**Background**

A network operator sells broadband to homes, ships and aircraft that no cable reaches. It needs a fleet of small relay satellites with solar panels. From a near-polar orbit at 1,200 km they pass traffic between users in Ku band and ground gateways in Ka band.

**Goals**

- Broadband relay satellite of the 150 kg class, never above 165 kg at launch.
- 520 W from the Sun when new, on a nominal 32 V bus.
- Five years of service with the repeater drawing a mean of 200 W, through shadows of up to 35 minutes in each 109-minute orbit.
- Sixteen user beams side by side, covering at least 45 degrees fore and aft: 10.7 to 12.7 GHz down, 14.0 to 14.5 GHz up.
- Two gateway links at once, each following a station anywhere within 50 degrees of straight down. Gain at least 28 dBi at 17.8 to 20.2 GHz (down) and 32 dBi at 27.5 to 30 GHz (up).
- 800 m/s of velocity change of its own, for climb and disposal.
- Pointing kept after any one attitude actuator fails.
- Cost aim: 900,000 euros each, without launch.

**Constraints**

- 300 satellites a year.
- The dispenser holds each satellite by four M8 separation bolts, 560 mm apart along the flight axis and 444 mm across, on posts 130 mm tall that stand on its central column.
- The bay is 850 mm wide at the separation plane, and each side opens outward by 15 degrees. It is 850 mm deep from that plane and 1,250 mm long.
- Mounted equipment must survive 35 g in any direction.
- The maker is a satellite builder with machining, sheet-metal, composite, bonding and electronics shops and a clean assembly hall. Its suppliers cast, forge, extrude, mould, plate, and sell space-rated components.

The designer's answer:

**Power through the longest shadow**

At full traffic the repeater takes 240 W and everything else 58 W, together 298 W. With 35 of 109 minutes dark and 92 % coming back out of the battery, sunlight must supply 298 × (74 + 35/0.92)/74 = 451 W. At the brief's mean of 200 W in the repeater it is 391 W. Nine lithium-ion blocks hold 9 × 3.6 V × 42 Ah = 1.36 kWh, so a shadow at full load takes 13 %.

**More cells than the body can carry**

The largest side face that the bay admits is 1.25 × 0.88 m, or 1.10 m². When the Sun stands square to the orbit's plane, only that side is lit, 15 degrees aslant, and it gives at most 1.10 × cos 15° × 1,361 × 0.30 = 434 W, short of 520 W. So there are two wings of 1,010 × 845 mm with 226 triple-junction cells, 1.46 m² in all: 595 W at 28 °C. Heat and regulators leave about 520 W when new, and an estimated 460 W after five years. Each wing turns endlessly about its boom to follow the orbit, and tilts up to 60 degrees when the Sun stands out of the orbit's plane.

**A boom that folds twice**

The body's sides lean 15 degrees like the bay's, so a stowed wing lies parallel to the bay's wall. A boom with one hinge could be only about 0.7 m long before its tip left the bay. The body would then start to shade the wing with the Sun about 44 degrees out of plane, while the orbit still has shadows. I add an elbow and fold the boom in a Z. The wing's inner edge now stands 898 mm beyond the body's edge. The corners of the body's sides reach 628 mm from the boom's axis, so their shade starts at about atan(898/628) = 55 degrees. Beyond 57 degrees the orbit has no eclipse, and 298 W is enough.

The price is one more hinge in each boom. Every hinge has a torsion spring, a vane damper and a leaf latch. A spring gives about 490 N mm as its hinge latches, an estimated three times what cold cables and friction resist. The tubes are carbon, 28 × 1.5 mm, bonded and pinned at every joint.

**Holding a thin wing at 35 g**

Allowing 4 kg, 35 g pulls a wing with 4 × 343 = 1.37 kN. One M8 bolt bows it over four posts with 1.4 kN. Then a titanium cone seats in the release nut, takes the sideways load, and lets the bolt be tightened to 6 kN. The 1.4 kN enters the panel round the bush alone, with 1,400/(π × 44 × 11) = 0.9 MPa of shear, so dense core surrounds the bush. The restraint stands on a solid aluminium block bonded between the side's skins.

**Sixteen strips from one section**

A beam 3.15 degrees wide needs an aperture of about 15 wavelengths. Slotted waveguides give that in a flat stick, 472 mm long, with a sending and a receiving guide side by side. Laid flat, the outermost beam would have to lean 7.5 × 3.15 = 23.6 degrees by its slots alone. Two banks of eight, tilted 12.6 degrees opposite ways, cut that to 11 degrees and let eight slot patterns serve sixteen sticks. At 4,800 sticks a year, one twin-guide extrusion with milled slots is cheaper than brazed or machined guides.

**Two gateways at once**

The antennas already reach 758 mm from the separation plane, so a steered dish has no room below them. Both dishes stand on the rear end instead, on two-axis gimbals. At 17.8 GHz a 270 mm dish has an ideal gain of (π × 270/16.8)², or 34 dB; at half efficiency it gives 31 dBi. A splash plate at the focus lets the feed's launcher sit behind the mirror. Two pin pullers lock each gimbal for launch.

**One small drive for six axes**

The cost aim settles this: both wing tilts and all four dish axes share one drive, 1,800 a year. Only wing rotation gets a larger one, whose hollow shaft passes the wing's power. Both have a stepper and a 100:1 strain-wave gear, so a full step is 0.018 degrees.

The loads themselves take little torque; the rotors' inertia and the gears' friction come on top:

- Rotation: 1.15 kg m², with the wing tilted 60 degrees, brought to 2 deg/s in a second needs 0.04 Nm, against 4.25 Nm rated.
- Tilt: 1.07 kg m² brought to 1 deg/s in a second needs 0.02 Nm, against 4.25 Nm.
- Dishes: under 0.01 Nm to start in a tenth of a second, against 3 Nm.

Launch loads the bearings harder. About 1.2 kg outboard of the azimuth drive, 83 mm from its bearing pair, makes 34 Nm. Over an effective spread of 21 mm that is roughly 1.8 kN on a bearing, to be confirmed against the supplier's static rating. At the drive's output face, 18 mm nearer the load, 27 Nm remain. They bend the 7 mm bracket plate, 26 mm wide beside its pilot bore, with about 27,000 × 6/(26 × 49) = 127 MPa, a quarter of 7075's yield.

**Pointing and climbing**

Four reaction wheels lean 35 degrees in a pyramid, so any three still control all axes. A steel rim of 0.69 kg at 60 mm radius stores about 1.5 Nms at 6,000 rpm. Torque rods unload the wheels.

A bought Hall thruster of 15 mN burns 12 kg of xenon. At an assumed exhaust speed of 11 km/s that gives 11,000 × ln(147/135) = 940 m/s. It is canted 10 degrees to aim at the centre of mass. The line of thrust also passes within 4 mm of the tank's middle, so emptying the tank hardly moves the balance off it. It needs 330 W and runs with the repeater off.

**A light box from plain stock**

Sides, top and ends are 20 mm sandwich with 0.5 mm aluminium skins. A solid plate as stiff would be 10 mm thick. The Earth deck is milled plate instead, because it takes 32 coaxial feed-throughs and 60 threads for equipment, cleats and antenna ribs.

At 300 a year I avoid press tools and casting moulds. Cleats, beams, ribs and edge fittings are sawn from extrusions, which asks for constant sections. Dishes, wheel covers and the thruster's conical foot are spun, which asks for open forms and round corners. Drive housings and shafts are turned, with mating seats cut in one chucking; hinges and gimbal brackets are milled. Amplifiers, converters, gears, motors, bearings, tank and star trackers are bought.

**Wires across moving joints**

Wing power passes a slip ring, then a connector in the drive's hollow shaft, and runs inside the boom. At each hinge the cable makes loose turns round the pin's axis. The dishes' signals pass rotary joints. Dishes, star trackers and separation switches plug into bulkhead connectors, so they can be removed without opening the body.

**Closing the box last**

Equipment is screwed to the panels while they lie flat. Sides join the deck, the top follows, and the harness is laid through the open ends. The rear end closes next and the thruster end last, on service loops that let it stand 250 mm off while it is plugged in. Antennas, dishes and wings follow.

**Check**

- Launch mass: met, 147 kg of 165 kg.
- Power: not shown. The estimate only equals the 520 W asked, on a 22 to 38 V bus. Wing temperature and losses must be measured, and a shortfall needs larger wings.
- Five years at 200 W: met by estimate for the wings, 460 W against 391 W. The battery's life over up to 24,000 shadows, each taking 11 %, must be confirmed with the cells' supplier. At full traffic only 2 % is left, so beams must be muted where there is no demand.
- User beams: sixteen over 50 degrees, 45 asked; coverage met by geometry, patterns to be tested. Eight channels of 250 MHz down and four of 125 MHz up fill both bands.
- Gateway links: missed in part. Each dish sees back to the horizon but only 20 degrees ahead of straight down, the last 7 with the beam's edge clipped, because the body hides the rest. Before release, each pedestal must get a folding arm that lowers it clear of the body after launch and tips it toward the Earth, since the dish would otherwise strike it when looking that far ahead. The drop and tilt that open 50 degrees ahead have to be worked out, and each arm costs another latching hinge, a launch lock of its own and part of the 18 kg left below the mass limit. The model doesn't have these arms, with their hinges and locks, yet. Gains of about 31 dBi down and 35 up, at the low end of each band, are to be tested.
- Velocity change: 940 m/s, to be tested with the thruster's real exhaust speed.
- One failed actuator: met for the wheels. Unloading them with one torque rod lost is to be tested.
- Bay: width and depth met. The stowed satellite is 734 mm wide at the separation plane and 758 mm deep, of 850 mm each, and reaches 118 mm toward the column beside the 130 mm posts. Length is open: it takes 1,130 of 1,250 mm, but the command antenna reaches 680 mm behind the bolts' middle. The operator must say where the bolts stand; if midway along the bay, the antenna has to lose 55 mm and the dishes' pedestals 2 mm.
- Separation bolts: met, M8 at 560 × 444 mm.
- 35 g: to be tested. The wing's hold-down has almost nothing in hand, 1.4 against 1.37 kN; a wing above 4.08 kg needs a deeper bow.
- Cost: not costed. Supplier prices and shop hours have to be summed against 900,000 euros. The shared drive, the single antenna section and sawn profiles serve it.

Other trade-offs: no axis has a brake, so gear friction and motor detent hold position, and the open wings need an offloading rig on the ground. Each wing depends on two hinges that must latch the first time, so their spring margin must be measured cold before release. The harness passes the drive boards' cases by only about 2 mm and needs a sleeve there, which isn't in the model yet.

design.py (build123d, millimetres) builds the pieces and their assembly, and ends with product, the parts list, where each made piece names the folder of its shop programs. Its other words: bodies: what moves as one, the first standing still; joins: how the copies of a body hold; joints: a tree, each at 0 in the pose drawn; stops: copies that meet at the end of a range; couples: gears, screws, belts and cables; springs: their two ends; cables: drawn only; order: each copy with the way it comes from, and how far; show: about six seconds of the product at work; stands: false if it is held, hung or bolted down; limbs: a latch, tab or flap that bends as part of its piece; yearly: how many are made in a year; spec: the ratings, loads, sizes and flows of such a product; drives: what moves each axis; balances: it walks, flies, swims or balances. Part 1 of 5:

FILE: design.py
"""Broadband relay satellite of the 150 kg class, wings open. X is the flight path, Y the booms, Earth lies below."""
from collections import defaultdict
from dataclasses import dataclass
from math import acos, asin, atan, cos, degrees, hypot, radians, sin, sqrt, tan

from build123d import *


# ---------------------------------------------------------------- sizes
# Body. Heights count from the Earth side; s runs up the slope of a side panel.
HALF_WIDTH, LEAN, HALF_LENGTH, END_X = 425, 15, 380, 300
PANEL, SKIN, GAP = 20, 0.5, 0.3
SIDE_TOP, SIDE_NOTCH, STEP_X, STEP_S = 652, 636, -342, 420
TAB_X, TAB_DEPTH, TAB_SLOPE = (190, 310), 30, 12
TOP_Z, TOP_HALF_LENGTH, TOP_HALF_WIDTH = 618, 375, 236
TOP_SLOT, TOP_SLOT_AT = (56, 12), (349, 82)
OPENING_D, OPENING_S, OPENING_FLAT = 84, 520, 38
INSERT_D, THROUGH_D, THROUGH_SEAT, GLUE = 14, 16, 8, 0.1
FOOT = 6
CLEAT_LEG, CLEAT_T, CLEAT_L, CLEAT_HOLE, CLEAT_PITCH = 44, 8, 60, 29, 30
END_CLEAT_S, DECK_CLEAT_X = (135, 480), 150
FITTING_X, FITTING_TOP, FITTING_BACK = 205, 626, 200
FITTING_T, FITTING_LEDGE, FITTING_LEG_S = 10, 165, 585
FITTING_BOLT_X, FITTING_BOLT_S, LEDGE_BOLT_X, LEDGE_BOLT_Y = (220, 243, 290, 325, 360), 600, (225, 345), 181
EDGE_BLOCK_W, PAD_D = 50, 25  # solid metal in place of the core
BEAM_HALF, BEAM_BOLT_Y, BEAM_TAP_Y, BEAM_SPACER_Y = 228, (173, 193, 213), (30, 90, 150, 210), 60
CUP_X, CUP_Y, SWITCH_X = 280, 222, 355  # the cups sit on the dispenser's four posts, 130 tall, which pass between the stowed wings
POST_X, POST_S = 265, (81, 596)
RESTRAINT_W, RESTRAINT_H = 54, 52
RESTRAINT_BOLT, RESTRAINT_SEAT, NUT_BOLT, NUT_SEAT = (19, 18), 30, 19, (22, 50)
HARD_POINT, SIDE_PATCH, WING_PATCH_D = (90, 70), (200, 160), 140  # solid metal under the restraint; dense core round it and round the wing's bush
NUT_FLANGE, NUT_FLANGE_D, NUT_GAP, WING_DRAW = 8, 30, 0.5, 2.5  # the hold-down bolt bows the stowed wing over its posts with 1.4 kN, which holds it down to 35 g
SEAT_CONE_D, SEAT_CONE_H, SEAT_CONE_ANGLE = 24, 5, 30  # then the bush's cone stands in the nut's cup, and the bolt is tightened to 6 kN; the angle is too wide to lock
RAIL_L, RAIL_W, RAIL_H, RAILS = 205, 8, 6, [(345, 395), (370, 395), (347, 103)]
SPIKE_X, SPIKE_S, SPIKE_L, SPIKE_W, SPIKE_H, SPIKE_BOLTS = 369, 60, 280, 12, 8, (-35, 115)
REST_S, REST_L, REST_W = 36, 50, 32
BOOM_FOOT_FROM, BOOM_FOOT_L, BOOM_FOOT_W = 65, 20, 18  # under the boom, from the elbow

# Antenna deck and user antennas
DECK_T, DECK_FLOOR, DECK_HALF_WIDTH, DECK_RIB, DECK_CELL, DECK_ROWS = 15, 3, 399.5, 4, 88, 8
DECK_COLUMNS = [(7, 40), (73, 202), (236, 272)]
UNIT_X, UNIT_L, FLANGE = 137.5, 160, 14
STICKS, STICK_PITCH, STICK_L, STICK_WALL, STICK_WEB, CAP_T = 16, 45, 472, 1.5, 5.5, 1.5
SEND_GUIDE, RECEIVE_GUIDE = (19.05, 9.53), (15.8, 7.9)  # WR75 and WR62 waveguide
BEAM_STEP, APERTURE, SLOT_L, SLOT_OFFSET, SLOT_W = 3.15, 15, 0.48, 0.095, 2  # degrees; wavelengths; wavelengths; of the guide's width; mm
SEND_GHZ, SEND_CHANNEL, RECEIVE_GHZ, RECEIVE_CHANNEL, LIGHT = 12.575, 0.25, 14.0625, 0.125, 299.8
SEND_ORDER, RECEIVE_ORDER = (0, 2, 4, 6, 7, 5, 3, 1), (3, 0, 1, 2, 3, 0, 1, 2)  # each beam's channels; the strongest squints take the shortest waves, which keeps grating lobes down
STICK_BOLT_X, STICK_FROM, STICK_DROP, PROBE_L, PROBE_HOLE, LOAD_L = 78, 57.5, 65, 7.5, 4.1, 20
LAUNCHER, LAUNCHER_BOLT, SMA_D, SMA_H, FEED_THROUGH_X, JUMPER_DROP = (28, 40, 8), 10, 8, 12, 228, 12
RIB_X, RIB_WEB, RIB_FOOT, RIB_FOOT_T, RIB_SEAT, RIB_SEAT_T, RIB_BOLT_X, RIB_BOLTS, RIB_PORT = 63, 3, 50, 5, 83, 7, 56.5, 5, 20
STUB_AT, STUB_L, STUB_THREAD, STUB_TAIL = (-253, 60), 80, 20, 14

# Ka band, 17.8 to 20.2 GHz down and 27.5 to 30 up
ROUND_GUIDE = 11  # its TE11 wave is cut off at 16 GHz
LAUNCHER_D, LAUNCHER_THREAD, LAUNCHER_L, LAUNCHER_H, LAUNCHER_GAP = 14, 12, 20, 6, 0.5  # its nose butts on the guide's end, and its head stands clear
SEPTUM_T, SEPTUM_STEPS = 1, ((7, 11), (3, 7), (3, 4.5), (3, 2))  # length and height of each step

# Equipment
CASE_L, CASE_W, CASE_H, CASE_WALL, CASE_FLOOR, CASE_X, CASE_S = 150, 190, 30, 7, 5, 156, 430
LEDGE_H, LEDGE_W, LID_T, BOARD_T, BOARD_L, BOARD_W = 10, 12, 2, 1.6, 132, 172
BOARD_BOLTS = [(x, y) for x in (-61, 61) for y in (-76, -20, 76)]
SOCKET_Y, JACK_H, JACK_EAR = (-66, -42), 4.3, 3
AMP_L, AMP_W, AMP_H, AMP_FLOOR, AMP_X, AMP_S = 225, 190, 45, 8, 120, 180
BAY_L, BAY_W, BAY_PITCH, BAYS, AMP_IN_Y, AMP_OUT_Y, AMP_BOLT_Y, AMP_SEAT = 48, 172, 54, 4, -15, (60, 42), 76, 10
BATTERY_L, BATTERY_W, BATTERY_H, BATTERY_WALL, BATTERY_FLOOR = 146, 358, 82, 6, 4
BLOCKS, BLOCK_PITCH, BLOCK_H, CELL_PITCH, LINK_X, LINK_T = 9, 38, 67, 18.6, 50, 0.5
BREAK_T, FILM_T, BLANKET_T, BLANKET_ROOM, BLANKET_PORT = 4, 0.4, 2, 3, 6  # insulating washers, film heaters and multi-layer blankets
UNIT_H, TRANSCEIVER_W, TRANSCEIVER_Y, CONVERTER_W, CONVERTER_Y, FILTER_W = 90, 86, 252, 180, 205, 168
SUPPLY, SUPPLY_AT = (130, 180, 75), (-195, 240)
RADIO, RADIO_AT = (110, 130, 45), (-130, 250)
REGULATOR, REGULATOR_Y, ISOLATOR = (110, 110, 50), 170, (110, 80, 50)
ROD_L, ROD_D, ROD_Y, ROD_Z, UPRIGHT_ROD_AT = 300, 24, 216, 440, (130, 195)
SENSOR_BOLT, SENSOR_Z, SENSOR_PITCH, PORT_D, LEAD_HOLE = 24, 500, 90, 14, (185, 535)
LANE_S, LANE_H, CROSS_Z, CROSS_H, ARMING_AT, MAGNETOMETER_AT = 305, 12, 385, 35, (85, 105), (-290, 55)
CROSS_DIP = 75  # at its corners the trunk dips clear of the drive boards' cases
LOOP_X, LOOP_Y, OVER_UNITS, BULKHEAD_H, GIMBAL_PORT = (235, 150), (215, 50), 128, 12, 28

# Propulsion
TANK_D, TANK_L, TANK_Z, BOSS_D, BOSS_END, TANK_PCD = 200, 400, 250, 30, 240, 80
OUTLET_X, OUTLET_Y, TANK_LOOP = 212, 30, 60
TANK_SLIDE, TANK_KEY = 4, 11  # room for the tank to grow in its free mount, and the radius of its dowel
FEED, FEED_AT, STUB = (127, 145, 115), (190, 217), 15
TANK_HEATER, TANK_LEAD, FEED_HEATER, LINE_HEATER_D, LINE_BARE = (180, 120), 80, (100, 60), 5, 8  # mm along and degrees round the tank; the tube stays bare at its welds
TUBE_D, TUBE_WALL, TUBE_R, TUBE_LEG = 3.175, 0.5, 10, 15  # 1/8 inch tube
VALVE_AT, VALVE_IN = (295, 240), 18
THRUSTER_Z, THRUSTER_CANT, THRUSTER_L, THRUSTER_BOLT, POLE_BOLT = 182, 10, 44, 48, 32
PIGTAIL_L, PIGTAIL_DROP, PIGTAIL_HOLE = 122, (20, 48), 50  # anode and cathode, with room for the weld head round each
CONE_T, CONE_R, CONE_H, CONE_TOP_D, CONE_FOOT_D, CONE_FLANGE_D, CONE_PCD = 2, 6, 38, 160, 184, 220, 204
WEDGE_D, WEDGE_WALL, WEDGE_L = 150, 15, 28
RADIATOR_D, RADIATOR_T, CHANNEL_D, CATHODE_Y = 176, 2, 50, 58
SHIELD_AT, SHIELD_TURN, SHIELD_L, SHIELD_LEG, SHIELD_H, SHIELD_T, SHIELD_TAB = (180, 252), -32, 155, 70, 98, 2, 24
SHIELD_EAR_W, SHIELD_EAR_H, SHIELD_EAR_R = 34, 10, 8
SHIELD_TAB_FROM, SHIELD_BOLTS, SHIELD_BOLT_Z = 12, (35, 125), 15

# Antennas and star trackers on the -X end
MAST_Z, MAST_CANT, MAST_D, MAST_WALL, MAST_L, MAST_BOLT, HORN_L, HORN_TIP = 319, 7, 40, 11, 150, 14.5, 232, 10
HORN_SPIGOT, HORN_MATCH, MAST_PORT = 20, (9, 5), 8  # the hollow ahead of the launcher matches the rod to it
TRACKER_S, TRACKER_PIN, TRACKER_TILT, TRACKER_TURN, TRACKER_BOLT = 617, 12, 50, 44, 18.5
SEAT_W, SEAT_H, SEAT_L, TRACKER_H, BAFFLE_L, BAFFLE_D = 36, 48, 32, 30, 64, 28
LENS_D, BAFFLE_MOUTH, VANES, VANE_PITCH, VANE_T, VANE_ROOT = 18, 23, 5, 10, 1, 25
GIMBAL_Y, GIMBAL_Z, PEDESTAL_L, PEDESTAL_D, PEDESTAL_PCD, PIVOT = 240, 212, 139.5, 64, 80, 45
BRACKET_T, BRACKET_R, HUB_R, BRACKET_X, ARM_REACH = 7, 30, 20, 20, 46
DISH_D, DISH_FOCUS, DISH_FLAT, DISH_T = 270, 80, 50, 1
FEED_SEAT, FEED_PCD, FEED_FLANGE, FEED_TUBE_D, FEED_TUBE_L = 18, 32, (40, 4), 14, 66.5
FEED_CONE_D, FEED_PLUG, FEED_STEPS = 16, 7.5, ((5.5, 2.5), (3.5, 2.5))  # two steps, diameter and length, match the plug to the empty guide
SPLASH_APEX, SPLASH_ANGLE, SPLASH_TIP, SPLASH_CONE_D, SPLASH_NECK_D, SPLASH_H, SPLASH_D, SPLASH_T = 4.8, 118, 2, 28, 32, 17.5, 44, 1.5  # heights count from the guide's mouth
DISH_POSE = {-1: (-12, 28), 1: (-45, 36)}  # azimuth from nadir, elevation from -X
AZIMUTH_RANGE, ELEVATION_RANGE = (-92, 92), (-22, 110)  # the body hides what lies further ahead of nadir
LOCK_R, LOCK_PIN, LOCK_TAIL, LOCK_LUG, PULLER_D, PULLER_L = 46, 4, 42, 10, 22, 36  # launch lock
LOCK_ANGLES, LOCK_SLOT, LOCK_EAR_W = (0, 35), (5.2, 4.1), 11  # of the elevation's and the azimuth's pin; each stands in a radial slot, which its own drive brings into line
SADDLE_X, SADDLE_T, SADDLE_END, SADDLE_BOLT, PEDESTAL_WINDOW = (-34, 14), 8, 54, (-14, 9), 32

# Wings
BOOM_Z, BOOM_D, BOOM_BORE, WING_TURN = 500, 28, 25, 29
ROOT_Y, ELBOW_Y, TILT_Y = 302, 682, 1290
TILT_RANGE = (-180, 60)  # beyond -60 only to stow
MOUNT_Y, MOUNT_T, MOUNT_L, MOUNT_HALF, MOUNT_S, MOUNT_BOLT_S, MOUNT_BOLT_X = 237, 8, 120, 56, (422, 620), (435, 608), 40
HUB_D, HUB_T, HUB_NECK, DOWEL_D, DOWEL_L = 66, 7, 32, 2.5, 10
PEG_D, PEG_L, STOP_R, STOP_OUT = 3, 8, 24, 2.2  # the pins of the boom joints and of the end stops
PEG_SEAT, DOWEL_SEAT = PEG_D - 0.02, DOWEL_D - 0.02  # reamed for a press fit
HINGE_L, HINGE_PIN, HINGE_FLAT, EAR_R, PIN_D, NOTCH, HINGE_BORE = 24, 15, 11.5, 5.5, 5, 9, 10
SPIGOT_L, SPIGOT_BOND = 20, 0.15
EAR_T, EAR_PLAY = 3.4, 0.1
COIL_R, COIL_WIRE, COIL_PITCH, COIL_LEG = 10.5, 2, 2.05, 18
DAMPER_D, DAMPER_ROTOR, DAMPER_KEY, LINER_BORE = 16, 7, 5, 8
EXIT_Y, EXIT_Z, EXIT_L, EXIT_W = -1, -14, 18, 6  # the slot by which the cables leave a hinge half
WRAP_R, WRAP_PITCH = 13, 3.3  # loose turns of cable round each pin; set and cold, both resist with under 70 N mm
LATCH_T, LATCH_W, LATCH_WAIST, LATCH_BOLT, LATCH_ROOT, LATCH_END = 0.3, 16, 10, (4.5, 19.5), 16, 22
CATCH, CATCH_SUNK, CATCH_PLAY, CATCH_SLOT, LATCH_HOLE, LATCH_LIFT = 14, 1.5, 0.1, (6.6, 6), 3.6, 5  # the wide holes set the play
COLLAR = (52, 60)
YOKE_T, YOKE_W, YOKE_L, YOKE_FOOT, YOKE_BOLTS = 8, 60, 80, 7, [(x, y) for x in (-20, 20) for y in (48, 98)]
WING_L, WING_W, WING_T, WING_SHIFT, WING_EDGE, WING_RISE = 1010, 845, 12, -55, 33, 22
ROWS, COLUMNS, ROW_PITCH, COLUMN_PITCH, FIRST_ROW, HOLD_ROW = 6, 19, 135.5, 52.3, 83, 2
CELL_LONG, CELL_SHORT, CELL_W, CELL_T = 150, 104, 50.8, 0.5
WING_INSERT_D, DIODE_AT, STRING_HOLE, SNUBBER_PRESS = 11, (-60, 75), 6, 0.5
SNUBBER_BOW = 1.5  # how far the hold-down bolt bows the stowed wing at its snubber
SNUBBER_H = WING_RISE - BOOM_D / 2 - SNUBBER_BOW + SNUBBER_PRESS
BUSH_D, BUSH_FLANGE, BUSH_NECK, BUSH_BORE, BUSH_SEAT, BUSH_HOLE, CIRCLIP_T = 44, (52, 2), 30, 24, 7, 10, 0.8
BOLT_GRIP, NUT_THREAD, BOLT_STROKE, BOLT_SHOULDER, BOLT_FLANGE = 10, 16, 14, (14, 9), (23, 2)
RETRACT_D, RETRACT_WIRE, RETRACT_COILS, RETRACT_FREE = 20, 1.2, 3.5, 32  # 18 N when stowed, 7 N when the bolt is out

# Reaction wheels
WHEEL_AT, WHEEL_SKEW, WHEEL_D, WHEEL_PCD, WHEEL_FLANGE = (128, 102), 35, 162, 152, 5
RAMP_W, RAMP_RUN, RAMP_LOW, RAMP_T, RAMP_BOLT = 132, 104, 26, 4, (60, 30)
RIM_D, RIM_BORE, RIM_Z, WEB_Z, WEB_TOP, MAGNET_D = 130, 108, 17, 34, 38, 62
COVER_BORE, COVER_H, COVER_T, COVER_R, WHEEL_BEARING_Z, WHEEL_BOARD_Z, WHEEL_BOARD_D, WHEEL_BOARD_PCD = 132, 44, 1.5, 4.5, 16.5, 9.5, 100, 42
TRIM_D, TRIM_DEPTH, TRIM_HOLES = 3, 6, 8


@dataclass(frozen=True)
class Drive:
    """A hollow stepper drive with a 100:1 strain-wave gear. Its output face is z = 0."""
    name: str
    body_d: float
    hub_d: float
    pilot_d: float
    spigot_d: float
    bearing: str
    rotor_bearing: str
    gear_d: float
    cup_d: float
    tie_pcd: float
    tie: int
    flex_pcd: float
    out_pcd: float
    out: int
    out_angles: tuple
    tube_d: float
    stator_d: float
    rotor_d: float
    longer: float
    sensor_d: float
    mount_pcd: float
    pilot_z: float
    flex_pilot: float
    flange_d: float = 0


@dataclass(frozen=True)
class Connector:
    """A D-sub pair on an electronics case: its two pieces, its pins, the span of its jack posts, and its place."""
    socket: str
    plug: str
    pins: int
    span: float
    x: float
    y: float
    male: bool = False

    @property
    def jacks(self):
        return [(-self.span / 2, 0), (self.span / 2, 0)]


@dataclass(frozen=True)
class Hinge:
    """A boom hinge: its width, its spring's turns and the degrees that it is still wound at the latch, and the turns of cable round its pin."""
    name: str
    width: float
    turns: int
    wound: float
    wraps: int

    @property
    def ears(self):
        half = self.width / 2
        return (-half, EAR_T - half), (half - 2 * EAR_T - EAR_PLAY, half - EAR_T - 2 * EAR_PLAY)

    @property
    def damper_l(self):
        return 2 * (self.ears[1][0] - EAR_PLAY)

    @property
    def coil_l(self):
        return self.turns * COIL_PITCH


# No plug of the power unit fits another's place: they differ in shell or gender
SOCKETS = [Connector("Socket", "Plug", 37, 63.5, 0, y) for y in SOCKET_Y]
INLET, LOADS = Connector("Battery inlet", "Battery plug", 25, 47.04, -22, SOCKET_Y[0], True), SOCKETS[1]
RELEASE, SERVICE = Connector("Release socket", "Release plug", 25, 47.04, 0, -SOCKET_Y[0]), Connector("Service socket", "Service plug", 15, 33.32, 30, SOCKET_Y[0])
POWER_SOCKETS = [INLET, LOADS, RELEASE, SERVICE]

# Each spring gives about 490 N mm as it latches, three times what cold cables, latch and friction resist, and 930 when folded. The elbow folds further, so its spring is longer
ROOT, ELBOW = Hinge("Root", 34, 8, 110, 1), Hinge("Elbow", 50, 16, 200, 2)

# Drives
WING_DRIVE = Drive("Wing drive", 78, 54, 70, 20, "71807", "6803", 70, 51, 62, 4, 26, 44, 4, (-20, 20, 160, 200), 12, 54, 32, 9, 38, 100, -3.5, 16, 114)
SMALL_DRIVE = Drive("Gimbal drive", 56, 36, 40, 14, "71805", "6801", 50, 36, 44, 3, 17, 26, 3, (45, 135, 225, 315), 8, 38, 22, 0, 26, 48, -6.5, 11)
BEARINGS = {"71807": (35, 47, 7), "71805": (25, 37, 7), "6803": (17, 26, 5), "6801": (12, 21, 5), "708": (8, 22, 7)}
Z_NOSE, Z_FACE, Z_BEARING, Z_RETAINER, Z_GEAR, Z_MOTOR = 3, -9.5, -11, -25, -33, -38
Z_SPLIT, Z_ROTOR, Z_STATOR, Z_BELL, Z_TIE, Z_SENSOR, Z_REAR = -41, -45, -47, -66, -69, -72.5, -79
RATIO, FLEX_ANGLES = 100, range(0, 360, 45)
GRIP_FIT, SLIDE_FIT = 0.003, 0.01  # a side: bearings are tight on their shafts (k5) and slide in their housings (H7)
SHIM_T = 0.5  # the two shims of a drive are ground to its measured gaps, less 0.01, which nips the output pair's rings
Z_SHIM = Z_RETAINER + SHIM_T
WAVE_H = 1  # the rotor bearings' wave spring, as fitted
WAVE_FORCE = {"6803": 80, "6801": 40}  # N; it keeps the rotor seated against the gear's thrust and at 35 g
MICRO_D, MICRO_D_BODY, MICRO_D_JACK = (7.8, 23.7, 2.4), (6.8, 13.9, 4.8), 9.08  # Micro-D 15, MIL-DTL-83513
SLIP_RING_D, SLIP_RING_L, SLIP_RING_BOLT, SLIP_RING_FOOT = 30, 50, 25, 3
BOND = 0.05  # play of a seat that takes retaining compound

# ISO metric screws: pitch, clearance hole, head
PITCH = {2: 0.4, 3: 0.5, 4: 0.7, 5: 0.8, 6: 1, 8: 1.25, 14: 1, 16: 1.5, 20: 1.5, 24: 1}
CLEAR = {3: 3.4, 4: 4.5, 5: 5.5, 8: 9}
HEAD = {2: 3.8, 3: 5.5, 4: 7, 5: 8.5, 8: 13}
RELIEF_D, STUB_RELIEF_D = 13.8, 17.7  # DIN 76 reliefs of M16 x 1.5 and M20 x 1.5

# Sizes that follow
X, Y, Z = Vector(1, 0, 0), Vector(0, 1, 0), Vector(0, 0, 1)
UP, DOWN = (Align.CENTER, Align.CENTER, Align.MIN), (Align.CENTER, Align.CENTER, Align.MAX)
SIN, COS = sin(radians(LEAN)), cos(radians(LEAN))
INNER_X = END_X - PANEL
TUBE_BORE = TUBE_D - 2 * TUBE_WALL
ROOT_FOLD = 90 - LEAN
BOOM_HEIGHT = (ROOT_Y - HALF_WIDTH) * COS + (BOOM_Z - HINGE_PIN) * SIN + HINGE_PIN  # of the folded boom over the side
STOWED_HEIGHT = round(BOOM_HEIGHT + 2 * HINGE_PIN + WING_RISE, 1)
REST_H = round(BOOM_HEIGHT - BOOM_D / 2, 1)
RESTRAINT_L = STOWED_HEIGHT - NUT_FLANGE - NUT_GAP - WING_DRAW
SEAT_CONE_TIP, SEAT_CUP_D = (round(SEAT_CONE_D - 2 * depth * tan(radians(SEAT_CONE_ANGLE)), 2) for depth in (SEAT_CONE_H, NUT_GAP))
HUB_L = ROOT_Y - HINGE_L - MOUNT_Y + Z_FACE
OUTPUT_X = BRACKET_X - Z_FACE
TILT_OUTPUT = -BOOM_D / 2 + BRACKET_T + Z_FACE
HOLD_AT = FIRST_ROW + HOLD_ROW * ROW_PITCH
ROOT_S = (HALF_WIDTH - ROOT_Y) * SIN + (BOOM_Z - HINGE_PIN) * COS  # the root pin, the folded elbow and the stowed wing's inner edge, on the side
ELBOW_S = ROOT_S - (ELBOW_Y - ROOT_Y)
WING_S = ELBOW_S + TILT_Y - ELBOW_Y - WING_EDGE
RESTRAINT_S = round(WING_S - HOLD_AT, 1)
STOP_GAP = 2 * degrees(asin(PEG_D / 2 / STOP_R))  # between two stop pins that touch
STICK_W, STICK_H = SEND_GUIDE[0] + RECEIVE_GUIDE[0] + STICK_WEB + 2 * STICK_WALL, SEND_GUIDE[1] + 2 * STICK_WALL
GUIDES = [((SEND_GUIDE[0] - STICK_W) / 2 + STICK_WALL, *SEND_GUIDE), ((STICK_W - RECEIVE_GUIDE[0]) / 2 - STICK_WALL, *RECEIVE_GUIDE)]
STICK_BOLTS, LAUNCHER_BOLTS = ([(way * x, (SEND_GUIDE[0] - RECEIVE_GUIDE[0]) / 2) for way in (-1, 1)] for x in (STICK_BOLT_X, LAUNCHER_BOLT))
STICK_Y = [STICK_FROM + k * STICK_PITCH for k in range(STICKS // 2)]
STICK_TILT = STICKS / 4 * BEAM_STEP  # toward the middle of a side's eight strips
BASE = STICK_DROP + (STICK_L / 2 + CAP_T) * sin(radians(STICK_TILT)) + STICK_H * cos(radians(STICK_TILT))  # the user antennas reach lowest
LAUNCHER_CORE = LAUNCHER_D - PITCH[LAUNCHER_D]
USER_ANTENNAS = ["User antenna", *[f"User antenna {k + 1}" for k in range(1, STICKS // 2)]]
BAY_X = [(k - (BAYS - 1) / 2) * BAY_PITCH for k in range(BAYS)]
DISH_Z = ARM_REACH + BRACKET_T
RAMP_MID = RAMP_LOW + RAMP_RUN / 2 * tan(radians(WHEEL_SKEW))


# ---------------------------------------------------------------- helpers
def frame(origin, z, x):
    return Location(Plane(origin=Vector(origin), x_dir=Vector(x), z_dir=Vector(z)))


def polar(r, angle):
    return r * cos(radians(angle)), r * sin(radians(angle))


def ring(pcd, angles=(45, 135, 225, 315)):
    return [polar(pcd / 2, angle) for angle in angles]


def corners(x, y):
    return [(i * x, k * y) for i in (-1, 1) for k in (-1, 1)]


def on_side(s, depth=0.0):
    """(y, z) of the point s up a side panel and depth inside its inner face."""
    return HALF_WIDTH - s * SIN - (PANEL + depth) * COS, s * COS - (PANEL + depth) * SIN


def wall_y(z, depth=0.0):
    return HALF_WIDTH - z * SIN / COS - (PANEL + depth) / COS


def chamfered(points):
    """A closed outline; a third number at a corner is its chamfer."""
    out = []
    for k, corner in enumerate(points):
        here = Vector(*corner[:2])
        if len(corner) == 2:
            out.append(tuple(corner))
            continue
        for other in (points[k - 1], points[(k + 1) % len(points)]):
            end = here + (Vector(*other[:2]) - here).normalized() * corner[2]
            out.append((end.X, end.Y))
    return out


def section(points, plane=Plane.XZ):
    """A sketch of straight lines, on the plane of a lathe's profile unless another is named."""
    with BuildSketch(plane) as sketch:
        with BuildLine():
            Polyline(*chamfered(points), close=True)
        make_face()
    return sketch.sketch


def drilled(d, depth):
    Cylinder(d / 2, depth, align=DOWN, mode=Mode.SUBTRACT)


def tapped(d, depth):
    """A blind thread, with the tap drill three pitches deeper."""
    drilled(d, depth)
    drilled(d - PITCH[d], depth + 3 * PITCH[d])


def counterbored(d, depth, seat):
    drilled(CLEAR[d], depth)
    drilled(HEAD[d] + (0.5 if d < 5 else 1), seat)


def under(z=0.0):
    """Faces down at height z; x and y keep their places."""
    return lambda spots: [Location((x, y, z), (180, 0, 0)) for x, y in spots]


def over(z=0.0):
    return lambda spots: [Location((x, y, z)) for x, y in spots]


def feet(length, width):
    return corners(length / 2 - 8.5, (width + FLANGE) / 2)


def lid_bolts(length, width):
    return corners(length / 2 - 15, width / 2 - 3.3)


def tube(outside, bore, length, start=0.0):
    with BuildPart() as part:
        with BuildSketch(Plane.XY.offset(start)):
            Circle(outside / 2)
            Circle(bore / 2, mode=Mode.SUBTRACT)
        extrude(amount=length)
    return part.part


def turned(profile):
    with BuildPart() as part:
        revolve(section(profile), Axis.Z)
    return part.part


# ---------------------------------------------------------------- sandwich panels
def side_outline():
    tab = [(TAB_X[0], 0), (TAB_X[0] + TAB_SLOPE, -TAB_DEPTH), (TAB_X[1] - TAB_SLOPE, -TAB_DEPTH), (TAB_X[1], 0)]
    top = [(HALF_LENGTH, SIDE_NOTCH), (FITTING_X - GAP, SIDE_NOTCH), (FITTING_X - GAP, SIDE_TOP)]
    points = [(STEP_X, 0), *[(-x, s) for x, s in tab[::-1]], *tab, (HALF_LENGTH, 0), *top, *[(-x, s) for x, s in top[::-1]], (-HALF_LENGTH, STEP_S), (STEP_X, STEP_S)]
    with BuildSketch() as sketch:
        Polygon(*points, align=None)
        add(Pos(0, OPENING_S) * opening(), mode=Mode.SUBTRACT)
    return sketch.sketch


def side_core_outline():
    with BuildSketch() as sketch:
        add(side_outline())
        with Locations(*[(end * (FITTING_X + HALF_LENGTH) / 2, SIDE_NOTCH) for end in (-1, 1)]):
            Rectangle(HALF_LENGTH - FITTING_X + 2 * GAP, 2 * (EDGE_BLOCK_W + GLUE), mode=Mode.SUBTRACT)
        with Locations((WING_SHIFT, RESTRAINT_S)):
            Rectangle(*[size + GLUE for size in SIDE_PATCH], mode=Mode.SUBTRACT)
    return sketch.sketch


def side_patch_outline():
    with BuildSketch() as sketch:
        with Locations((WING_SHIFT, RESTRAINT_S)):
            Rectangle(*SIDE_PATCH)
            Rectangle(*[size + GLUE for size in HARD_POINT], mode=Mode.SUBTRACT)
    return sketch.sketch


def opening():
    with BuildSketch() as sketch:
        Circle(OPENING_D / 2)
        with Locations((0, OPENING_FLAT)):
            Rectangle(OPENING_D, OPENING_D, align=(Align.CENTER, Align.MIN), mode=Mode.SUBTRACT)
    return sketch.sketch


def end_outline():
    leg, ledge, depth = on_side(FITTING_LEG_S, FITTING_T)[1] - 1, TOP_Z - FITTING_T - 0.5, FITTING_T + 0.5
    half = [(wall_y(0, GAP), 0), (wall_y(leg, GAP), leg), (wall_y(leg, depth), leg), (wall_y(ledge, depth), ledge), (FITTING_LEDGE - 0.5, ledge), (FITTING_LEDGE - 0.5, TOP_Z - GAP)]
    with BuildSketch() as sketch:
        Polygon(*half, *[(-y, z) for y, z in half[::-1]], align=None)
    return sketch.sketch


def top_outline():
    with BuildSketch() as sketch:
        Rectangle(2 * TOP_HALF_LENGTH, 2 * (FITTING_BACK - GAP))
        Rectangle(2 * (FITTING_X - GAP), 2 * TOP_HALF_WIDTH)
        with Locations(TOP_SLOT_AT):
            SlotOverall(*TOP_SLOT, rotation=90, mode=Mode.SUBTRACT)
    return sketch.sketch


def wing_patch_outline(play=0.0):
    with BuildSketch() as sketch:
        with Locations((0, HOLD_AT)):
            Circle((WING_PATCH_D + play) / 2)
    return sketch.sketch


def wing_core_outline():
    with BuildSketch() as sketch:
        add(wing_outline())
        add(wing_patch_outline(GLUE), mode=Mode.SUBTRACT)
    return sketch.sketch


def wing_outline():
    with BuildSketch() as sketch:
        Rectangle(WING_L, WING_W, align=(Align.CENTER, Align.MIN))
    return sketch.sketch


def layer(outline, panel, faces, thickness):
    """A skin or core, with the holes that reach the faces named."""
    with BuildPart() as part:
        with BuildSketch():
            add(outline)
            for d in sorted({d for face, _, _, d in panel.holes if face in faces}):
                with Locations(*[(a, b) for face, a, b, size in panel.holes if face in faces and size == d]):
                    Circle(d / 2, mode=Mode.SUBTRACT)
        extrude(amount=thickness)
    return part.part


OUTER, INNER, CORE = ("outer", "both", "outer skin"), ("inner", "both", "inner skin"), ("outer", "inner", "both", "core")


def make_side_outer_skin():
    return layer(side_outline(), SIDES[-1], OUTER, SKIN)


def make_side_inner_skin():
    return layer(side_outline(), SIDES[-1], INNER, SKIN)


def make_top_outer_skin():
    return layer(top_outline(), TOP, OUTER, SKIN)


def make_top_inner_skin():
    return layer(top_outline(), TOP, INNER, SKIN)


def make_thruster_end_outer_skin():
    return layer(end_outline(), ENDS[1], OUTER, SKIN)


def make_thruster_end_inner_skin():
    return layer(end_outline(), ENDS[1], INNER, SKIN)


def make_antenna_end_outer_skin():
    return layer(end_outline(), ENDS[-1], OUTER, SKIN)


def make_antenna_end_inner_skin():
    return layer(end_outline(), ENDS[-1], INNER, SKIN)


def make_wing_outer_skin():
    return layer(wing_outline(), WINGS[-1], OUTER, SKIN)


def make_wing_inner_skin():
    return layer(wing_outline(), WINGS[-1], INNER, SKIN)


def make_core(outline, panel):  # the honeycomb is drawn solid
    return layer(outline, panel, CORE, panel.thickness - 2 * SKIN)


def pad_profile(thickness):
    return [(0, 0), (PAD_D / 2, 0), (PAD_D / 2, thickness - 2 * SKIN), (0, thickness - 2 * SKIN)]


def make_side_pad():
    """Backs the skin where the stowed boom's foot stands."""
    return turned(pad_profile(PANEL))


def make_wing_pad():
    """Backs the skin where the stowed wing lies on a post."""
    return turned(pad_profile(WING_T))


EDGE_BLOCK_TAPS = [*[(x, FITTING_BOLT_S) for x in FITTING_BOLT_X], (POST_X, POST_S[1])]


def make_edge_block():
    """Bonded between both skins of a side, it takes the screws of an edge fitting and a rest post."""
    with BuildPart() as part:
        with BuildSketch():
            Rectangle(HALF_LENGTH - FITTING_X, EDGE_BLOCK_W, align=(Align.MIN, Align.MAX))
            with Locations(*[(x - FITTING_X, s - SIDE_NOTCH) for x, s in EDGE_BLOCK_TAPS]):
                Circle(5 / 2, mode=Mode.SUBTRACT)
        extrude(amount=PANEL / 2 - SKIN, both=True)
    return part.part


def make_hard_point():
    """Bonded between both skins of a side, it takes the restraint's four screws, and one of the drive unit inside."""
    with BuildPart() as part:
        with BuildSketch():
            Rectangle(*HARD_POINT)
            Circle(PORT_D / 2, mode=Mode.SUBTRACT)
            with Locations(*SIDES[-1].hard_taps):
                Circle(5 / 2, mode=Mode.SUBTRACT)
        extrude(amount=PANEL / 2 - SKIN, both=True)
    return part.part


def make_blind_insert(outside, thickness, thread, depth):
    r, bottom = outside / 2, SKIN - thickness
    return turned([(0, bottom), (r, bottom), (r, 0), (thread / 2, 0), (thread / 2, -depth), (0, -depth)])


def make_through_insert():
    return turned([(2.75, -PANEL), (THROUGH_D / 2, -PANEL), (THROUGH_D / 2, 0), (4.75, 0), (4.75, -THROUGH_SEAT), (2.75, -THROUGH_SEAT)])


# ---------------------------------------------------------------- body
def cleat_section(angle):
    (x, z), (nx, nz) = polar(CLEAT_LEG, angle), polar(CLEAT_T, angle - 90)
    return [(0, 0), (CLEAT_LEG, 0), (CLEAT_LEG, CLEAT_T), (CLEAT_T / tan(radians(angle / 2)), CLEAT_T), (x + nx, z + nz), (x, z)]


CLEAT_BOLTS = [(CLEAT_HOLE, -CLEAT_PITCH / 2), (CLEAT_HOLE, CLEAT_PITCH / 2)]


def cleat_taps(angle, spots=CLEAT_BOLTS):
    """On the outer face of the tapped leg."""
    return [Rot(0, -angle, 0) * Pos(x, y) for x, y in spots]


def cleat(angle, length=CLEAT_L, bolts=CLEAT_BOLTS, taps=CLEAT_BOLTS):
    with BuildPart() as part:
        extrude(section(cleat_section(angle)), length / 2, both=True)
        with Locations(*over(CLEAT_T)(bolts)):
            drilled(CLEAR[5], CLEAT_T)
        with Locations(*cleat_taps(angle, taps)):
            drilled(5, CLEAT_T)
    return part.part


def make_corner_cleat():
    return cleat(90)


def make_deck_cleat():
    return cleat(90 - LEAN)


BEAM_BOLTS, BEAM_TAPS, BEAM_SPACERS = ([(CLEAT_HOLE, side * y) for side in (-1, 1) for y in row] for row in (BEAM_BOLT_Y, BEAM_TAP_Y, [BEAM_SPACER_Y]))


def make_top_beam():
    """Leads the sideways launch load from two edge fittings into an end panel."""
    return cleat(90, 2 * BEAM_HALF, BEAM_BOLTS + BEAM_SPACERS, BEAM_TAPS)


def fitting_section():
    ledge = TOP_Z - FITTING_T
    return [(FITTING_LEDGE, ledge), (wall_y(ledge, FITTING_T), ledge), on_side(FITTING_LEG_S, FITTING_T), on_side(FITTING_LEG_S), on_side(SIDE_NOTCH + GAP),
            on_side(SIDE_NOTCH + GAP, -PANEL), (wall_y(FITTING_TOP, -PANEL), FITTING_TOP), (FITTING_BACK, FITTING_TOP), (FITTING_BACK, TOP_Z), (FITTING_LEDGE, TOP_Z)]


def edge_fitting(hand):
    """Carries a separation cup, joins side and top, and takes a star tracker on its end."""
    with BuildPart() as part:
        extrude(section(fitting_section(), Plane.YZ.offset(hand * FITTING_X)), HALF_LENGTH - FITTING_X, dir=X * hand)
        with Locations((hand * CUP_X, CUP_Y, FITTING_TOP)):
            drilled(16, FITTING_TOP - TOP_Z + FITTING_T)
        with Locations((hand * SWITCH_X, CUP_Y, FITTING_TOP)):
            drilled(8, FITTING_TOP - TOP_Z + FITTING_T)
        with Locations(*[(hand * x, LEDGE_BOLT_Y, TOP_Z) for x in LEDGE_BOLT_X]):
            drilled(5, FITTING_T)
        with Locations(*under(TOP_Z - FITTING_T)([(hand * (INNER_X - CLEAT_HOLE), y) for y in BEAM_BOLT_Y if y < FITTING_BACK])):
            drilled(5, FITTING_T)
        with Locations(*under(TOP_Z - FITTING_T)([(hand * (INNER_X - CLEAT_HOLE), y) for y in BEAM_BOLT_Y if y > FITTING_BACK])):
            tapped(5, FITTING_T)
        with Locations(*[frame((hand * x, *on_side(FITTING_BOLT_S, FITTING_T)), (0, -COS, -SIN), X) for x in FITTING_BOLT_X]):
            counterbored(5, FITTING_T, 5)
        with Locations(frame((hand * HALF_LENGTH, *on_side(TRACKER_S, FITTING_T / 2)), X * hand, Y)):
            tapped(5, 10)
        with Locations(frame((hand * HALF_LENGTH, *on_side(TRACKER_S + TRACKER_PIN, FITTING_T / 2)), X * hand, Y)):
            drilled(DOWEL_D, 5)
    return part.part


def make_right_edge_fitting():
    return edge_fitting(1)


def make_left_edge_fitting():
    return edge_fitting(-1)


CUP = [(4, -16), (8, -16, 1), (8, -3), (RELIEF_D / 2, -3), (RELIEF_D / 2, 0), (17, 0), (17, 3, 0.5), (9, 3), (4, 0)]


def make_separation_cup():
    """Tapped M8 for the dispenser's separation bolt."""
    with BuildPart() as part:
        revolve(section(CUP), Axis.Z)
        with Locations(*over(3)(ring(27, (0, 180)))):
            drilled(3, 3)
    return part.part


POST = [(0, -10), (2.5, -10, 0.6), (2.5, -2), (1.9, -2), (1.9, 0), (11, 0), (11, 12), (7, STOWED_HEIGHT - 6), (7, STOWED_HEIGHT, 1), (0, STOWED_HEIGHT)]


def make_rest_post():
    with BuildPart() as part:
        revolve(section(POST), Axis.Z)
        with Locations(frame((11, 0, 6), X, Y)):
            drilled(4, 22)
    return part.part


NUT_BOLTS, RESTRAINT_BOLTS = ring(2 * NUT_BOLT, (90, 270)), corners(*RESTRAINT_BOLT)


def make_restraint():
    with BuildPart() as part:
        Box(RESTRAINT_W, RESTRAINT_H, RESTRAINT_L, align=UP)
        with Locations((0, 0, RESTRAINT_L)):
            drilled(10, RESTRAINT_L)
            drilled(*NUT_SEAT)
        with Locations(*over(RESTRAINT_L)(RESTRAINT_BOLTS)):
            counterbored(5, RESTRAINT_L, RESTRAINT_L - RESTRAINT_SEAT)
        with Locations(*over(RESTRAINT_L)(NUT_BOLTS)):
            tapped(3, 8.5)
    return part.part


def make_release_nut():
    """Its cup takes the stowed wing's sideways load, and hands it to the restraint's bore."""
    with BuildPart() as part:
        with BuildSketch():
            Circle(NUT_FLANGE_D / 2)
            SlotCenterToCenter(2 * NUT_BOLT, 10, rotation=90)
        extrude(amount=NUT_FLANGE)
        Cylinder(NUT_SEAT[0] / 2 - 0.025, NUT_SEAT[1] - 2, align=DOWN)
        with Locations((0, 0, NUT_FLANGE)):
            Cone(SEAT_CUP_D / 2 - SEAT_CONE_H * tan(radians(SEAT_CONE_ANGLE)), SEAT_CUP_D / 2, SEAT_CONE_H, align=DOWN, mode=Mode.SUBTRACT)
            drilled(8, SEAT_CONE_H + NUT_THREAD)
        with Locations(*over(NUT_FLANGE)(NUT_BOLTS)):
            counterbored(3, NUT_FLANGE, 3)
    return part.part


def make_rail():
    with BuildPart() as part:
        Box(RAIL_W, RAIL_L, RAIL_H, align=UP)
    return part.part


def make_guide_spike():
    with BuildPart() as part:
        Box(SPIKE_W, SPIKE_L, SPIKE_H, align=UP)
        with Locations(*[(0, s, SPIKE_H) for s in SPIKE_BOLTS]):
            counterbored(5, SPIKE_H, 5)
    return part.part


def make_boom_rest():
    """The boom lies on it while its elbow is straight, as the wing is fitted."""
    with BuildPart() as part:
        Box(REST_L, REST_W, REST_H, align=UP)
    return part.part


def deck_pockets():
    rows = [(k - (DECK_ROWS - 1) / 2) * DECK_CELL for k in range(DECK_ROWS)]
    return [(side * (a + b) / 2, y, b - a) for a, b in DECK_COLUMNS for side in (-1, 1) for y in rows if a < DECK_COLUMNS[-1][0] or abs(y) > DECK_CELL]


def make_antenna_deck():
    with BuildPart() as part:
        Box(2 * (INNER_X - GAP), 2 * DECK_HALF_WIDTH, DECK_T, align=UP)
        with BuildSketch(Plane.XY.offset(DECK_T)):
            for width in sorted({w for _, _, w in deck_pockets()}):
                with Locations(*[(x, y) for x, y, w in deck_pockets() if w == width]):
                    RectangleRounded(width, DECK_CELL - DECK_RIB, 9)
        extrude(amount=DECK_FLOOR - DECK_T, mode=Mode.SUBTRACT)
        with Locations(*over(DECK_T)(DECK.taps)):
            drilled(5, DECK_T)
        with Locations(*over(DECK_T)(DECK.feed_throughs)):
            drilled(6, DECK_T)
        with Locations((*STUB_AT, DECK_T)):
            drilled(STUB_THREAD, DECK_T)
        with Locations(*under()(DECK.rib_bolts)):
            tapped(4, 9)
        with Locations(*under()(DECK.bolts)):
            counterbored(5, DECK_T, DECK_T - 8)
    return part.part


def stick_section():
    """Outline and hollows, as (y, z)."""
    rectangle = lambda y, width, low, high: [(y - width / 2, low), (y + width / 2, low), (y + width / 2, high), (y - width / 2, high)]
    return [rectangle(0, STICK_W, 0, STICK_H), *[rectangle(y, width, STICK_H - STICK_WALL - height, STICK_H - STICK_WALL) for y, width, height in GUIDES]]


def slot_row(ghz, width, squint):
    """Length and places of the slots of a guide that is fed in its middle. The halves differ in pitch, so that both lean the beam toward +x by squint;
    off the channel's middle they scan opposite ways, and the beam stands still."""
    wave, spots = LIGHT / ghz, []
    for hand in (-1, 1):
        pitch = round(wave / 2 / (sqrt(1 - (wave / 2 / width) ** 2) - hand * sin(radians(squint))), 2)
        spots += [(hand * (k + 0.5) * pitch, round(SLOT_OFFSET * width, 1) * (-1) ** k) for k in range(round(APERTURE / 2 * wave / pitch))]
    return round(SLOT_L * wave, 1), spots


def user_antenna(beam):
    """A sending and a receiving slotted guide, fed in the middle and loaded at both ends; +x is the high end. Each beam has its own channel and squint, and is used twice,
    tilted fore and aft: sixteen strips lie side by side over 50 degrees, and the two middle ones share their channel by halves."""
    outline, *hollows = stick_section()
    channels = SEND_GHZ - SEND_ORDER[beam] * SEND_CHANNEL, RECEIVE_GHZ + RECEIVE_ORDER[beam] * RECEIVE_CHANNEL
    with BuildPart() as part:
        extrude(section(outline, Plane.YZ), STICK_L / 2, both=True)
        for hollow, ghz, (y, width, _) in zip(hollows, channels, GUIDES):
            extrude(section(hollow, Plane.YZ), STICK_L / 2, both=True, mode=Mode.SUBTRACT)
            length, spots = slot_row(ghz, width, (beam + 0.5) * BEAM_STEP - STICK_TILT)
            with BuildSketch(Plane.XY.offset(STICK_H)):
                with Locations(*[(x, y + offset) for x, offset in spots]):
                    SlotOverall(length, SLOT_W)
            extrude(amount=-STICK_WALL, mode=Mode.SUBTRACT)
            with Locations(*under()([(0, y)])):
                drilled(PROBE_HOLE, STICK_H / 2)
        with Locations(*over(STICK_H)(STICK_BOLTS + LAUNCHER_BOLTS)):
            drilled(CLEAR[3], STICK_H)
    return part.part


def make_user_antenna():
    return user_antenna(0)


def make_user_antenna_2():
    return user_antenna(1)


def make_user_antenna_3():
    return user_antenna(2)


def make_user_antenna_4():
    return user_antenna(3)


def make_user_antenna_5():
    return user_antenna(4)


def make_user_antenna_6():
    return user_antenna(5)


def make_user_antenna_7():
    return user_antenna(6)


def make_user_antenna_8():
    return user_antenna(7)


def make_antenna_cap():
    """Closes both guides behind their loads; it is bonded with conductive adhesive."""
    with BuildPart() as part:
        Box(STICK_H, STICK_W, CAP_T, align=UP)
    return part.part


def make_guide_load(width, height):
    with BuildPart() as part:
        extrude(section([(0, 0), (LOAD_L, 0), (LOAD_L, 0.5), (0, height - GLUE)]), (width - GLUE) / 2, both=True)
    return part.part


def make_launcher():
    """Lies on a user antenna's back, with a probe in each guide; their sleeves locate it."""
    with BuildPart() as part:
        Box(*LAUNCHER, align=DOWN)
        with Locations(*[(0, y) for y, _, _ in GUIDES]):
            Cylinder(PROBE_HOLE / 2 - 0.05, STICK_WALL, align=UP)
            Cylinder(0.65, PROBE_L, align=UP)
            Cylinder(SMA_D / 2, LAUNCHER[2] + SMA_H, align=DOWN)
        with Locations(*LAUNCHER_BOLTS):
            drilled(3, LAUNCHER[2])
    return part.part


def make_feed_through():  # drawn with its upper plug mated
    return turned([(0, -DECK_T - 2), (3, -DECK_T - 2), (3, 0), (5.5, 0), (5.5, 3), (4, 3), (4, 13), (0, 13)])


def stick_place(y):
    """Of a user antenna on the far side's ribs, which hold its +X end low."""
    return Pos(0, y, -STICK_DROP) * Rot(0, 180 + STICK_TILT, 0)


RIB_Y = STICK_Y[0] - STICK_PITCH / 2, STICK_Y[-1] + STICK_PITCH / 2
RIB_BOLT_Y = [STICK_Y[0] + k * (STICK_Y[-1] - STICK_Y[0]) / (RIB_BOLTS - 1) for k in range(RIB_BOLTS)]


def rib_section(hand):
    """A Z: foot on the deck, web, and a seat at the antennas' tilt."""
    seat = lambda x, up=0.0: (hand * x, up - STICK_DROP - hand * x * tan(radians(STICK_TILT)))
    back = RIB_X + RIB_WEB
    return [(hand * RIB_FOOT, 0), (hand * back, 0), seat(back, RIB_SEAT_T), seat(RIB_SEAT, RIB_SEAT_T), seat(RIB_SEAT), seat(RIB_X), (hand * RIB_X, -RIB_FOOT_T), (hand * RIB_FOOT, -RIB_FOOT_T)]

def rib_ports(hand):
    """The outer four antennas are fed through the tall rib, the inner four through the short one."""
    return [frame((hand * (RIB_X + RIB_WEB), y, -RIB_PORT), X * hand, Y) for y in (STICK_Y[BAYS:] if hand > 0 else STICK_Y[:BAYS])]


def antenna_rib(hand):
    with BuildPart() as part:
        extrude(section(rib_section(hand), Plane.XZ.offset(-RIB_Y[0])), RIB_Y[1] - RIB_Y[0], dir=Y)
        with Locations(*[(hand * RIB_BOLT_X, y) for y in RIB_BOLT_Y]):
            drilled(CLEAR[4], RIB_FOOT_T)
        with Locations(*rib_ports(hand)):
            drilled(HINGE_BORE, RIB_WEB)
        with Locations(*[stick_place(y) * Pos(*STICK_BOLTS[hand < 0]) for y in STICK_Y]):
            drilled(3, RIB_SEAT_T + 1)
    return part.part


def make_tall_antenna_rib():
    return antenna_rib(1)


def make_short_antenna_rib():
    return antenna_rib(-1)


def make_end_launcher():  # its feed line and matching screws are left out
    """A probe from the side drives TE11 into one half of the guide, and the stepped septum makes it circular, so that the launcher needs no clocking."""
    r, nose, floor = ROUND_GUIDE / 2, LAUNCHER_CORE / 2 - 0.05, -LAUNCHER_GAP
    with BuildPart() as part:
        revolve(section([(0, floor), (r, floor), (r, -LAUNCHER_L), (nose, -LAUNCHER_L), (nose, -LAUNCHER_THREAD), (LAUNCHER_D / 2, -LAUNCHER_THREAD), (LAUNCHER_D / 2, LAUNCHER_GAP),
                         (LAUNCHER_D / 2 + 1.5, LAUNCHER_GAP), (LAUNCHER_D / 2 + 1.5, LAUNCHER_H), (0, LAUNCHER_H)]), Axis.Z)
        for k, (_, height) in enumerate(SEPTUM_STEPS):
            with Locations((0, -r, floor)):
                Box(SEPTUM_T, height, sum(length for length, _ in SEPTUM_STEPS[:k + 1]), align=(Align.CENTER, Align.MIN, Align.MAX))
        with Locations(frame((r + 0.5, 0, floor - 4), X, Y)):
            Cylinder(0.5, 3.5, align=DOWN)
    return part.part


def launcher_seat(start):
    """The launcher's thread and the step on which its nose butts, from the guide back to the face at z = start."""
    end, thread_end = start + LAUNCHER_L, start + LAUNCHER_THREAD + 1.5 * PITCH[LAUNCHER_D]
    return [(ROUND_GUIDE / 2, end), (LAUNCHER_CORE / 2, end), (LAUNCHER_CORE / 2, thread_end), (LAUNCHER_D / 2, thread_end), (LAUNCHER_D / 2, start)]


STUB_ANTENNA = [(ROUND_GUIDE / 2, STUB_L), *launcher_seat(-STUB_TAIL), (STUB_THREAD / 2, -STUB_TAIL, 1), (STUB_THREAD / 2, -3), (STUB_RELIEF_D / 2, -3), (STUB_RELIEF_D / 2, 0), (15, 0), (15, 8), (7, STUB_L, 0.5)]


def make_stub_antenna():
    """An open round waveguide of 8 dBi, which lights the whole Earth past the user antennas."""
    return turned(STUB_ANTENNA)


# ---------------------------------------------------------------- electronics
def case(length, width, height, foot=None):
    """The block of a case, with a flange at each end."""
    with BuildPart() as part:
        with BuildSketch():
            RectangleRounded(foot or length, width + 2 * FLANGE, 4)
            with Locations(*feet(foot or length, width)):
                Circle(CLEAR[5] / 2, mode=Mode.SUBTRACT)
        extrude(amount=FOOT)
        with BuildSketch():
            RectangleRounded(length, width, 4)
        extrude(amount=height)
    return part.part


def lid(length, width, windows, rounds=()):
    with BuildPart() as part:
        with BuildSketch():
            RectangleRounded(length, width, 4)
            with Locations(*lid_bolts(length, width)):
                Circle(CLEAR[3] / 2, mode=Mode.SUBTRACT)
            for x, y, w, h in windows:
                with Locations((x, y)):
                    RectangleRounded(w, h, min(2, h / 2 - 0.1), mode=Mode.SUBTRACT)
            for x, y, d in rounds:
                with Locations((x, y)):
                    Circle(d / 2, mode=Mode.SUBTRACT)
        extrude(amount=LID_T)
    return part.part


def make_electronics_case():
    length, width = CASE_L - 2 * CASE_WALL, CASE_W - 2 * CASE_WALL
    with BuildPart() as part:
        add(case(CASE_L, CASE_W, CASE_H))
        with BuildSketch(Plane.XY.offset(LEDGE_H)):
            RectangleRounded(length, width, 8.5)
        extrude(amount=CASE_H, mode=Mode.SUBTRACT)
        with BuildSketch(Plane.XY.offset(CASE_FLOOR)):
            RectangleRounded(length - 2 * LEDGE_W, width, 8.5)
        extrude(amount=CASE_H, mode=Mode.SUBTRACT)
        with Locations(*over(LEDGE_H)(BOARD_BOLTS)):
            drilled(3, LEDGE_H)
        with Locations(*over(CASE_H)(lid_bolts(CASE_L, CASE_W))):
            tapped(3, 8.5)
    return part.part


def socket_lid(connectors):
    """D-sub cut-outs, slotted for the jack posts."""
    return lid(CASE_L, CASE_W, [(c.x, c.y, *size) for c in connectors for size in ((c.span - 6.1, 10.4), (c.span + 3.2, 3.2))])


def make_electronics_lid():
    return socket_lid(SOCKETS)


def make_power_lid():
    return socket_lid(POWER_SOCKETS)


def board():
    with BuildPart() as part:
        with BuildSketch():
            RectangleRounded(BOARD_L, BOARD_W, 7)
            with Locations(*BOARD_BOLTS):
                Circle(1.6, mode=Mode.SUBTRACT)
        extrude(amount=BOARD_T)
    return part.part


def make_power_board():
    return board()


def make_computer_board():
    return board()


def make_drive_board():
    return board()


SOCKET_H = CASE_H - LEDGE_H - BOARD_T


def mating_face(c, male):
    """The shell round the pins, or the block that it slides over."""
    with BuildSketch() as sketch:
        if male:
            RectangleRounded(c.span - 7.1, 9.4, 3.2)
            RectangleRounded(c.span - 8.3, 8.2, 2.6, mode=Mode.SUBTRACT)
        else:
            RectangleRounded(c.span - 8.5, 8, 2.5)
    return sketch.sketch


def make_socket(c):
    """Its flange is drawn against the lid by the jack posts."""
    with BuildPart() as part:
        Box(c.span + 5.9, 12.5, SOCKET_H, align=UP)
        extrude(mating_face(c, c.male), SOCKET_H + 6)
        with Locations(*over(SOCKET_H)(c.jacks)):
            drilled(3, 7)
    return part.part


def make_jack_post():
    with BuildPart() as part:
        with BuildSketch():
            RegularPolygon(2.5, 6, major_radius=False)
        extrude(amount=JACK_H)
        Cylinder(1.5, LID_T + 5, align=DOWN)
        with Locations((0, 0, JACK_H)):
            drilled(3, JACK_H - 0.6)
    return part.part


def make_plug(c):
    """Its ears stand on the jack posts."""
    with BuildPart() as part:
        with BuildSketch(Plane.XY.offset(JACK_H)):
            RectangleRounded(c.span + 5.9, 15, 2)
            with Locations(*c.jacks):
                Circle(1.6, mode=Mode.SUBTRACT)
        extrude(amount=JACK_EAR)
        with BuildSketch(Plane.XY.offset(JACK_H)):
            RectangleRounded(c.span - 6.5, 15, 2)
        extrude(amount=20 - JACK_H)
        extrude(Pos(0, 0, JACK_H) * mating_face(c, not c.male), -6)
    return part.part


AMP_BOLTS = [(x, y) for x in BAY_X for y in (-AMP_BOLT_Y, AMP_BOLT_Y)]


def make_amplifier_case():
    with BuildPart() as part:
        add(case(AMP_L, AMP_W, AMP_H))
        with BuildSketch(Plane.XY.offset(AMP_FLOOR)):
            with Locations(*[(x, 0) for x in BAY_X]):
                RectangleRounded(BAY_L, BAY_W, 8.5)
        extrude(amount=AMP_H, mode=Mode.SUBTRACT)
        with Locations(*over(AMP_H)(lid_bolts(AMP_L, AMP_W))):
            tapped(3, 8.5)
        with Locations(*over(AMP_FLOOR)(AMP_BOLTS)):
            drilled(4, AMP_FLOOR)
    return part.part


def make_amplifier_lid():
    return lid(AMP_L, AMP_W, [(x, AMP_IN_Y, 22, 11) for x in BAY_X], [(x, y, 10) for x in BAY_X for y in AMP_OUT_Y])


AMP_PORT = AMP_H + LID_T + 10


def make_amplifier():
    with BuildPart() as part:
        with BuildSketch():
            RectangleRounded(BAY_L - 2, BAY_W - 2, 8.5)
        height = AMP_H - AMP_FLOOR - 2
        extrude(amount=height)
        with Locations((0, -AMP_BOLT_Y, height), (0, AMP_BOLT_Y, height)):
            counterbored(4, height, height - AMP_SEAT)
        with BuildSketch():
            with Locations((0, AMP_IN_Y)):
                RectangleRounded(20, 9, 2)
            with Locations(*[(0, y) for y in AMP_OUT_Y]):
                Circle(4)
        extrude(amount=AMP_PORT - AMP_FLOOR)
    return part.part


def make_battery_case():
    with BuildPart() as part:
        add(case(BATTERY_L, BATTERY_W, BATTERY_H, UNIT_L))
        with BuildSketch(Plane.XY.offset(BATTERY_FLOOR)):
            RectangleRounded(BATTERY_L - 2 * BATTERY_WALL, BATTERY_W - 2 * BATTERY_WALL - 1, 10.5)
        extrude(amount=BATTERY_H, mode=Mode.SUBTRACT)
        with Locations(*over(BATTERY_H)(lid_bolts(BATTERY_L, BATTERY_W))):
            tapped(3, 8.5)
    return part.part


def make_battery_lid():
    return lid(BATTERY_L, BATTERY_W, [(0, 0, 42, 16)])


def make_cell_block():
    with BuildPart() as part:
        with BuildSketch(Plane.XY, Plane.XY.offset(BLOCK_H - 1)):
            RectangleRounded(7 * CELL_PITCH, 2 * CELL_PITCH, 9)
        extrude(amount=1)
        with GridLocations(CELL_PITCH, CELL_PITCH, 7, 2):
            Cylinder(9, BLOCK_H, align=UP)
    return part.part


def make_cell_link():
    with BuildPart() as part:
        with BuildSketch():
            RectangleRounded(20, BLOCK_PITCH + 18, 3)
        extrude(amount=LINK_T)
    return part.part


PROTECTION_PORT = BATTERY_H + LID_T + 12


def make_battery_protection():
    with BuildPart() as part:
        Box(56, 300, 7, align=UP)
        Box(38, 12, PROTECTION_PORT - BATTERY_FLOOR - BLOCK_H, align=UP)
    return part.part


def make_film_heater(length, width):
    with BuildPart() as part:
        Box(length, width, FILM_T, align=UP)
    return part.part
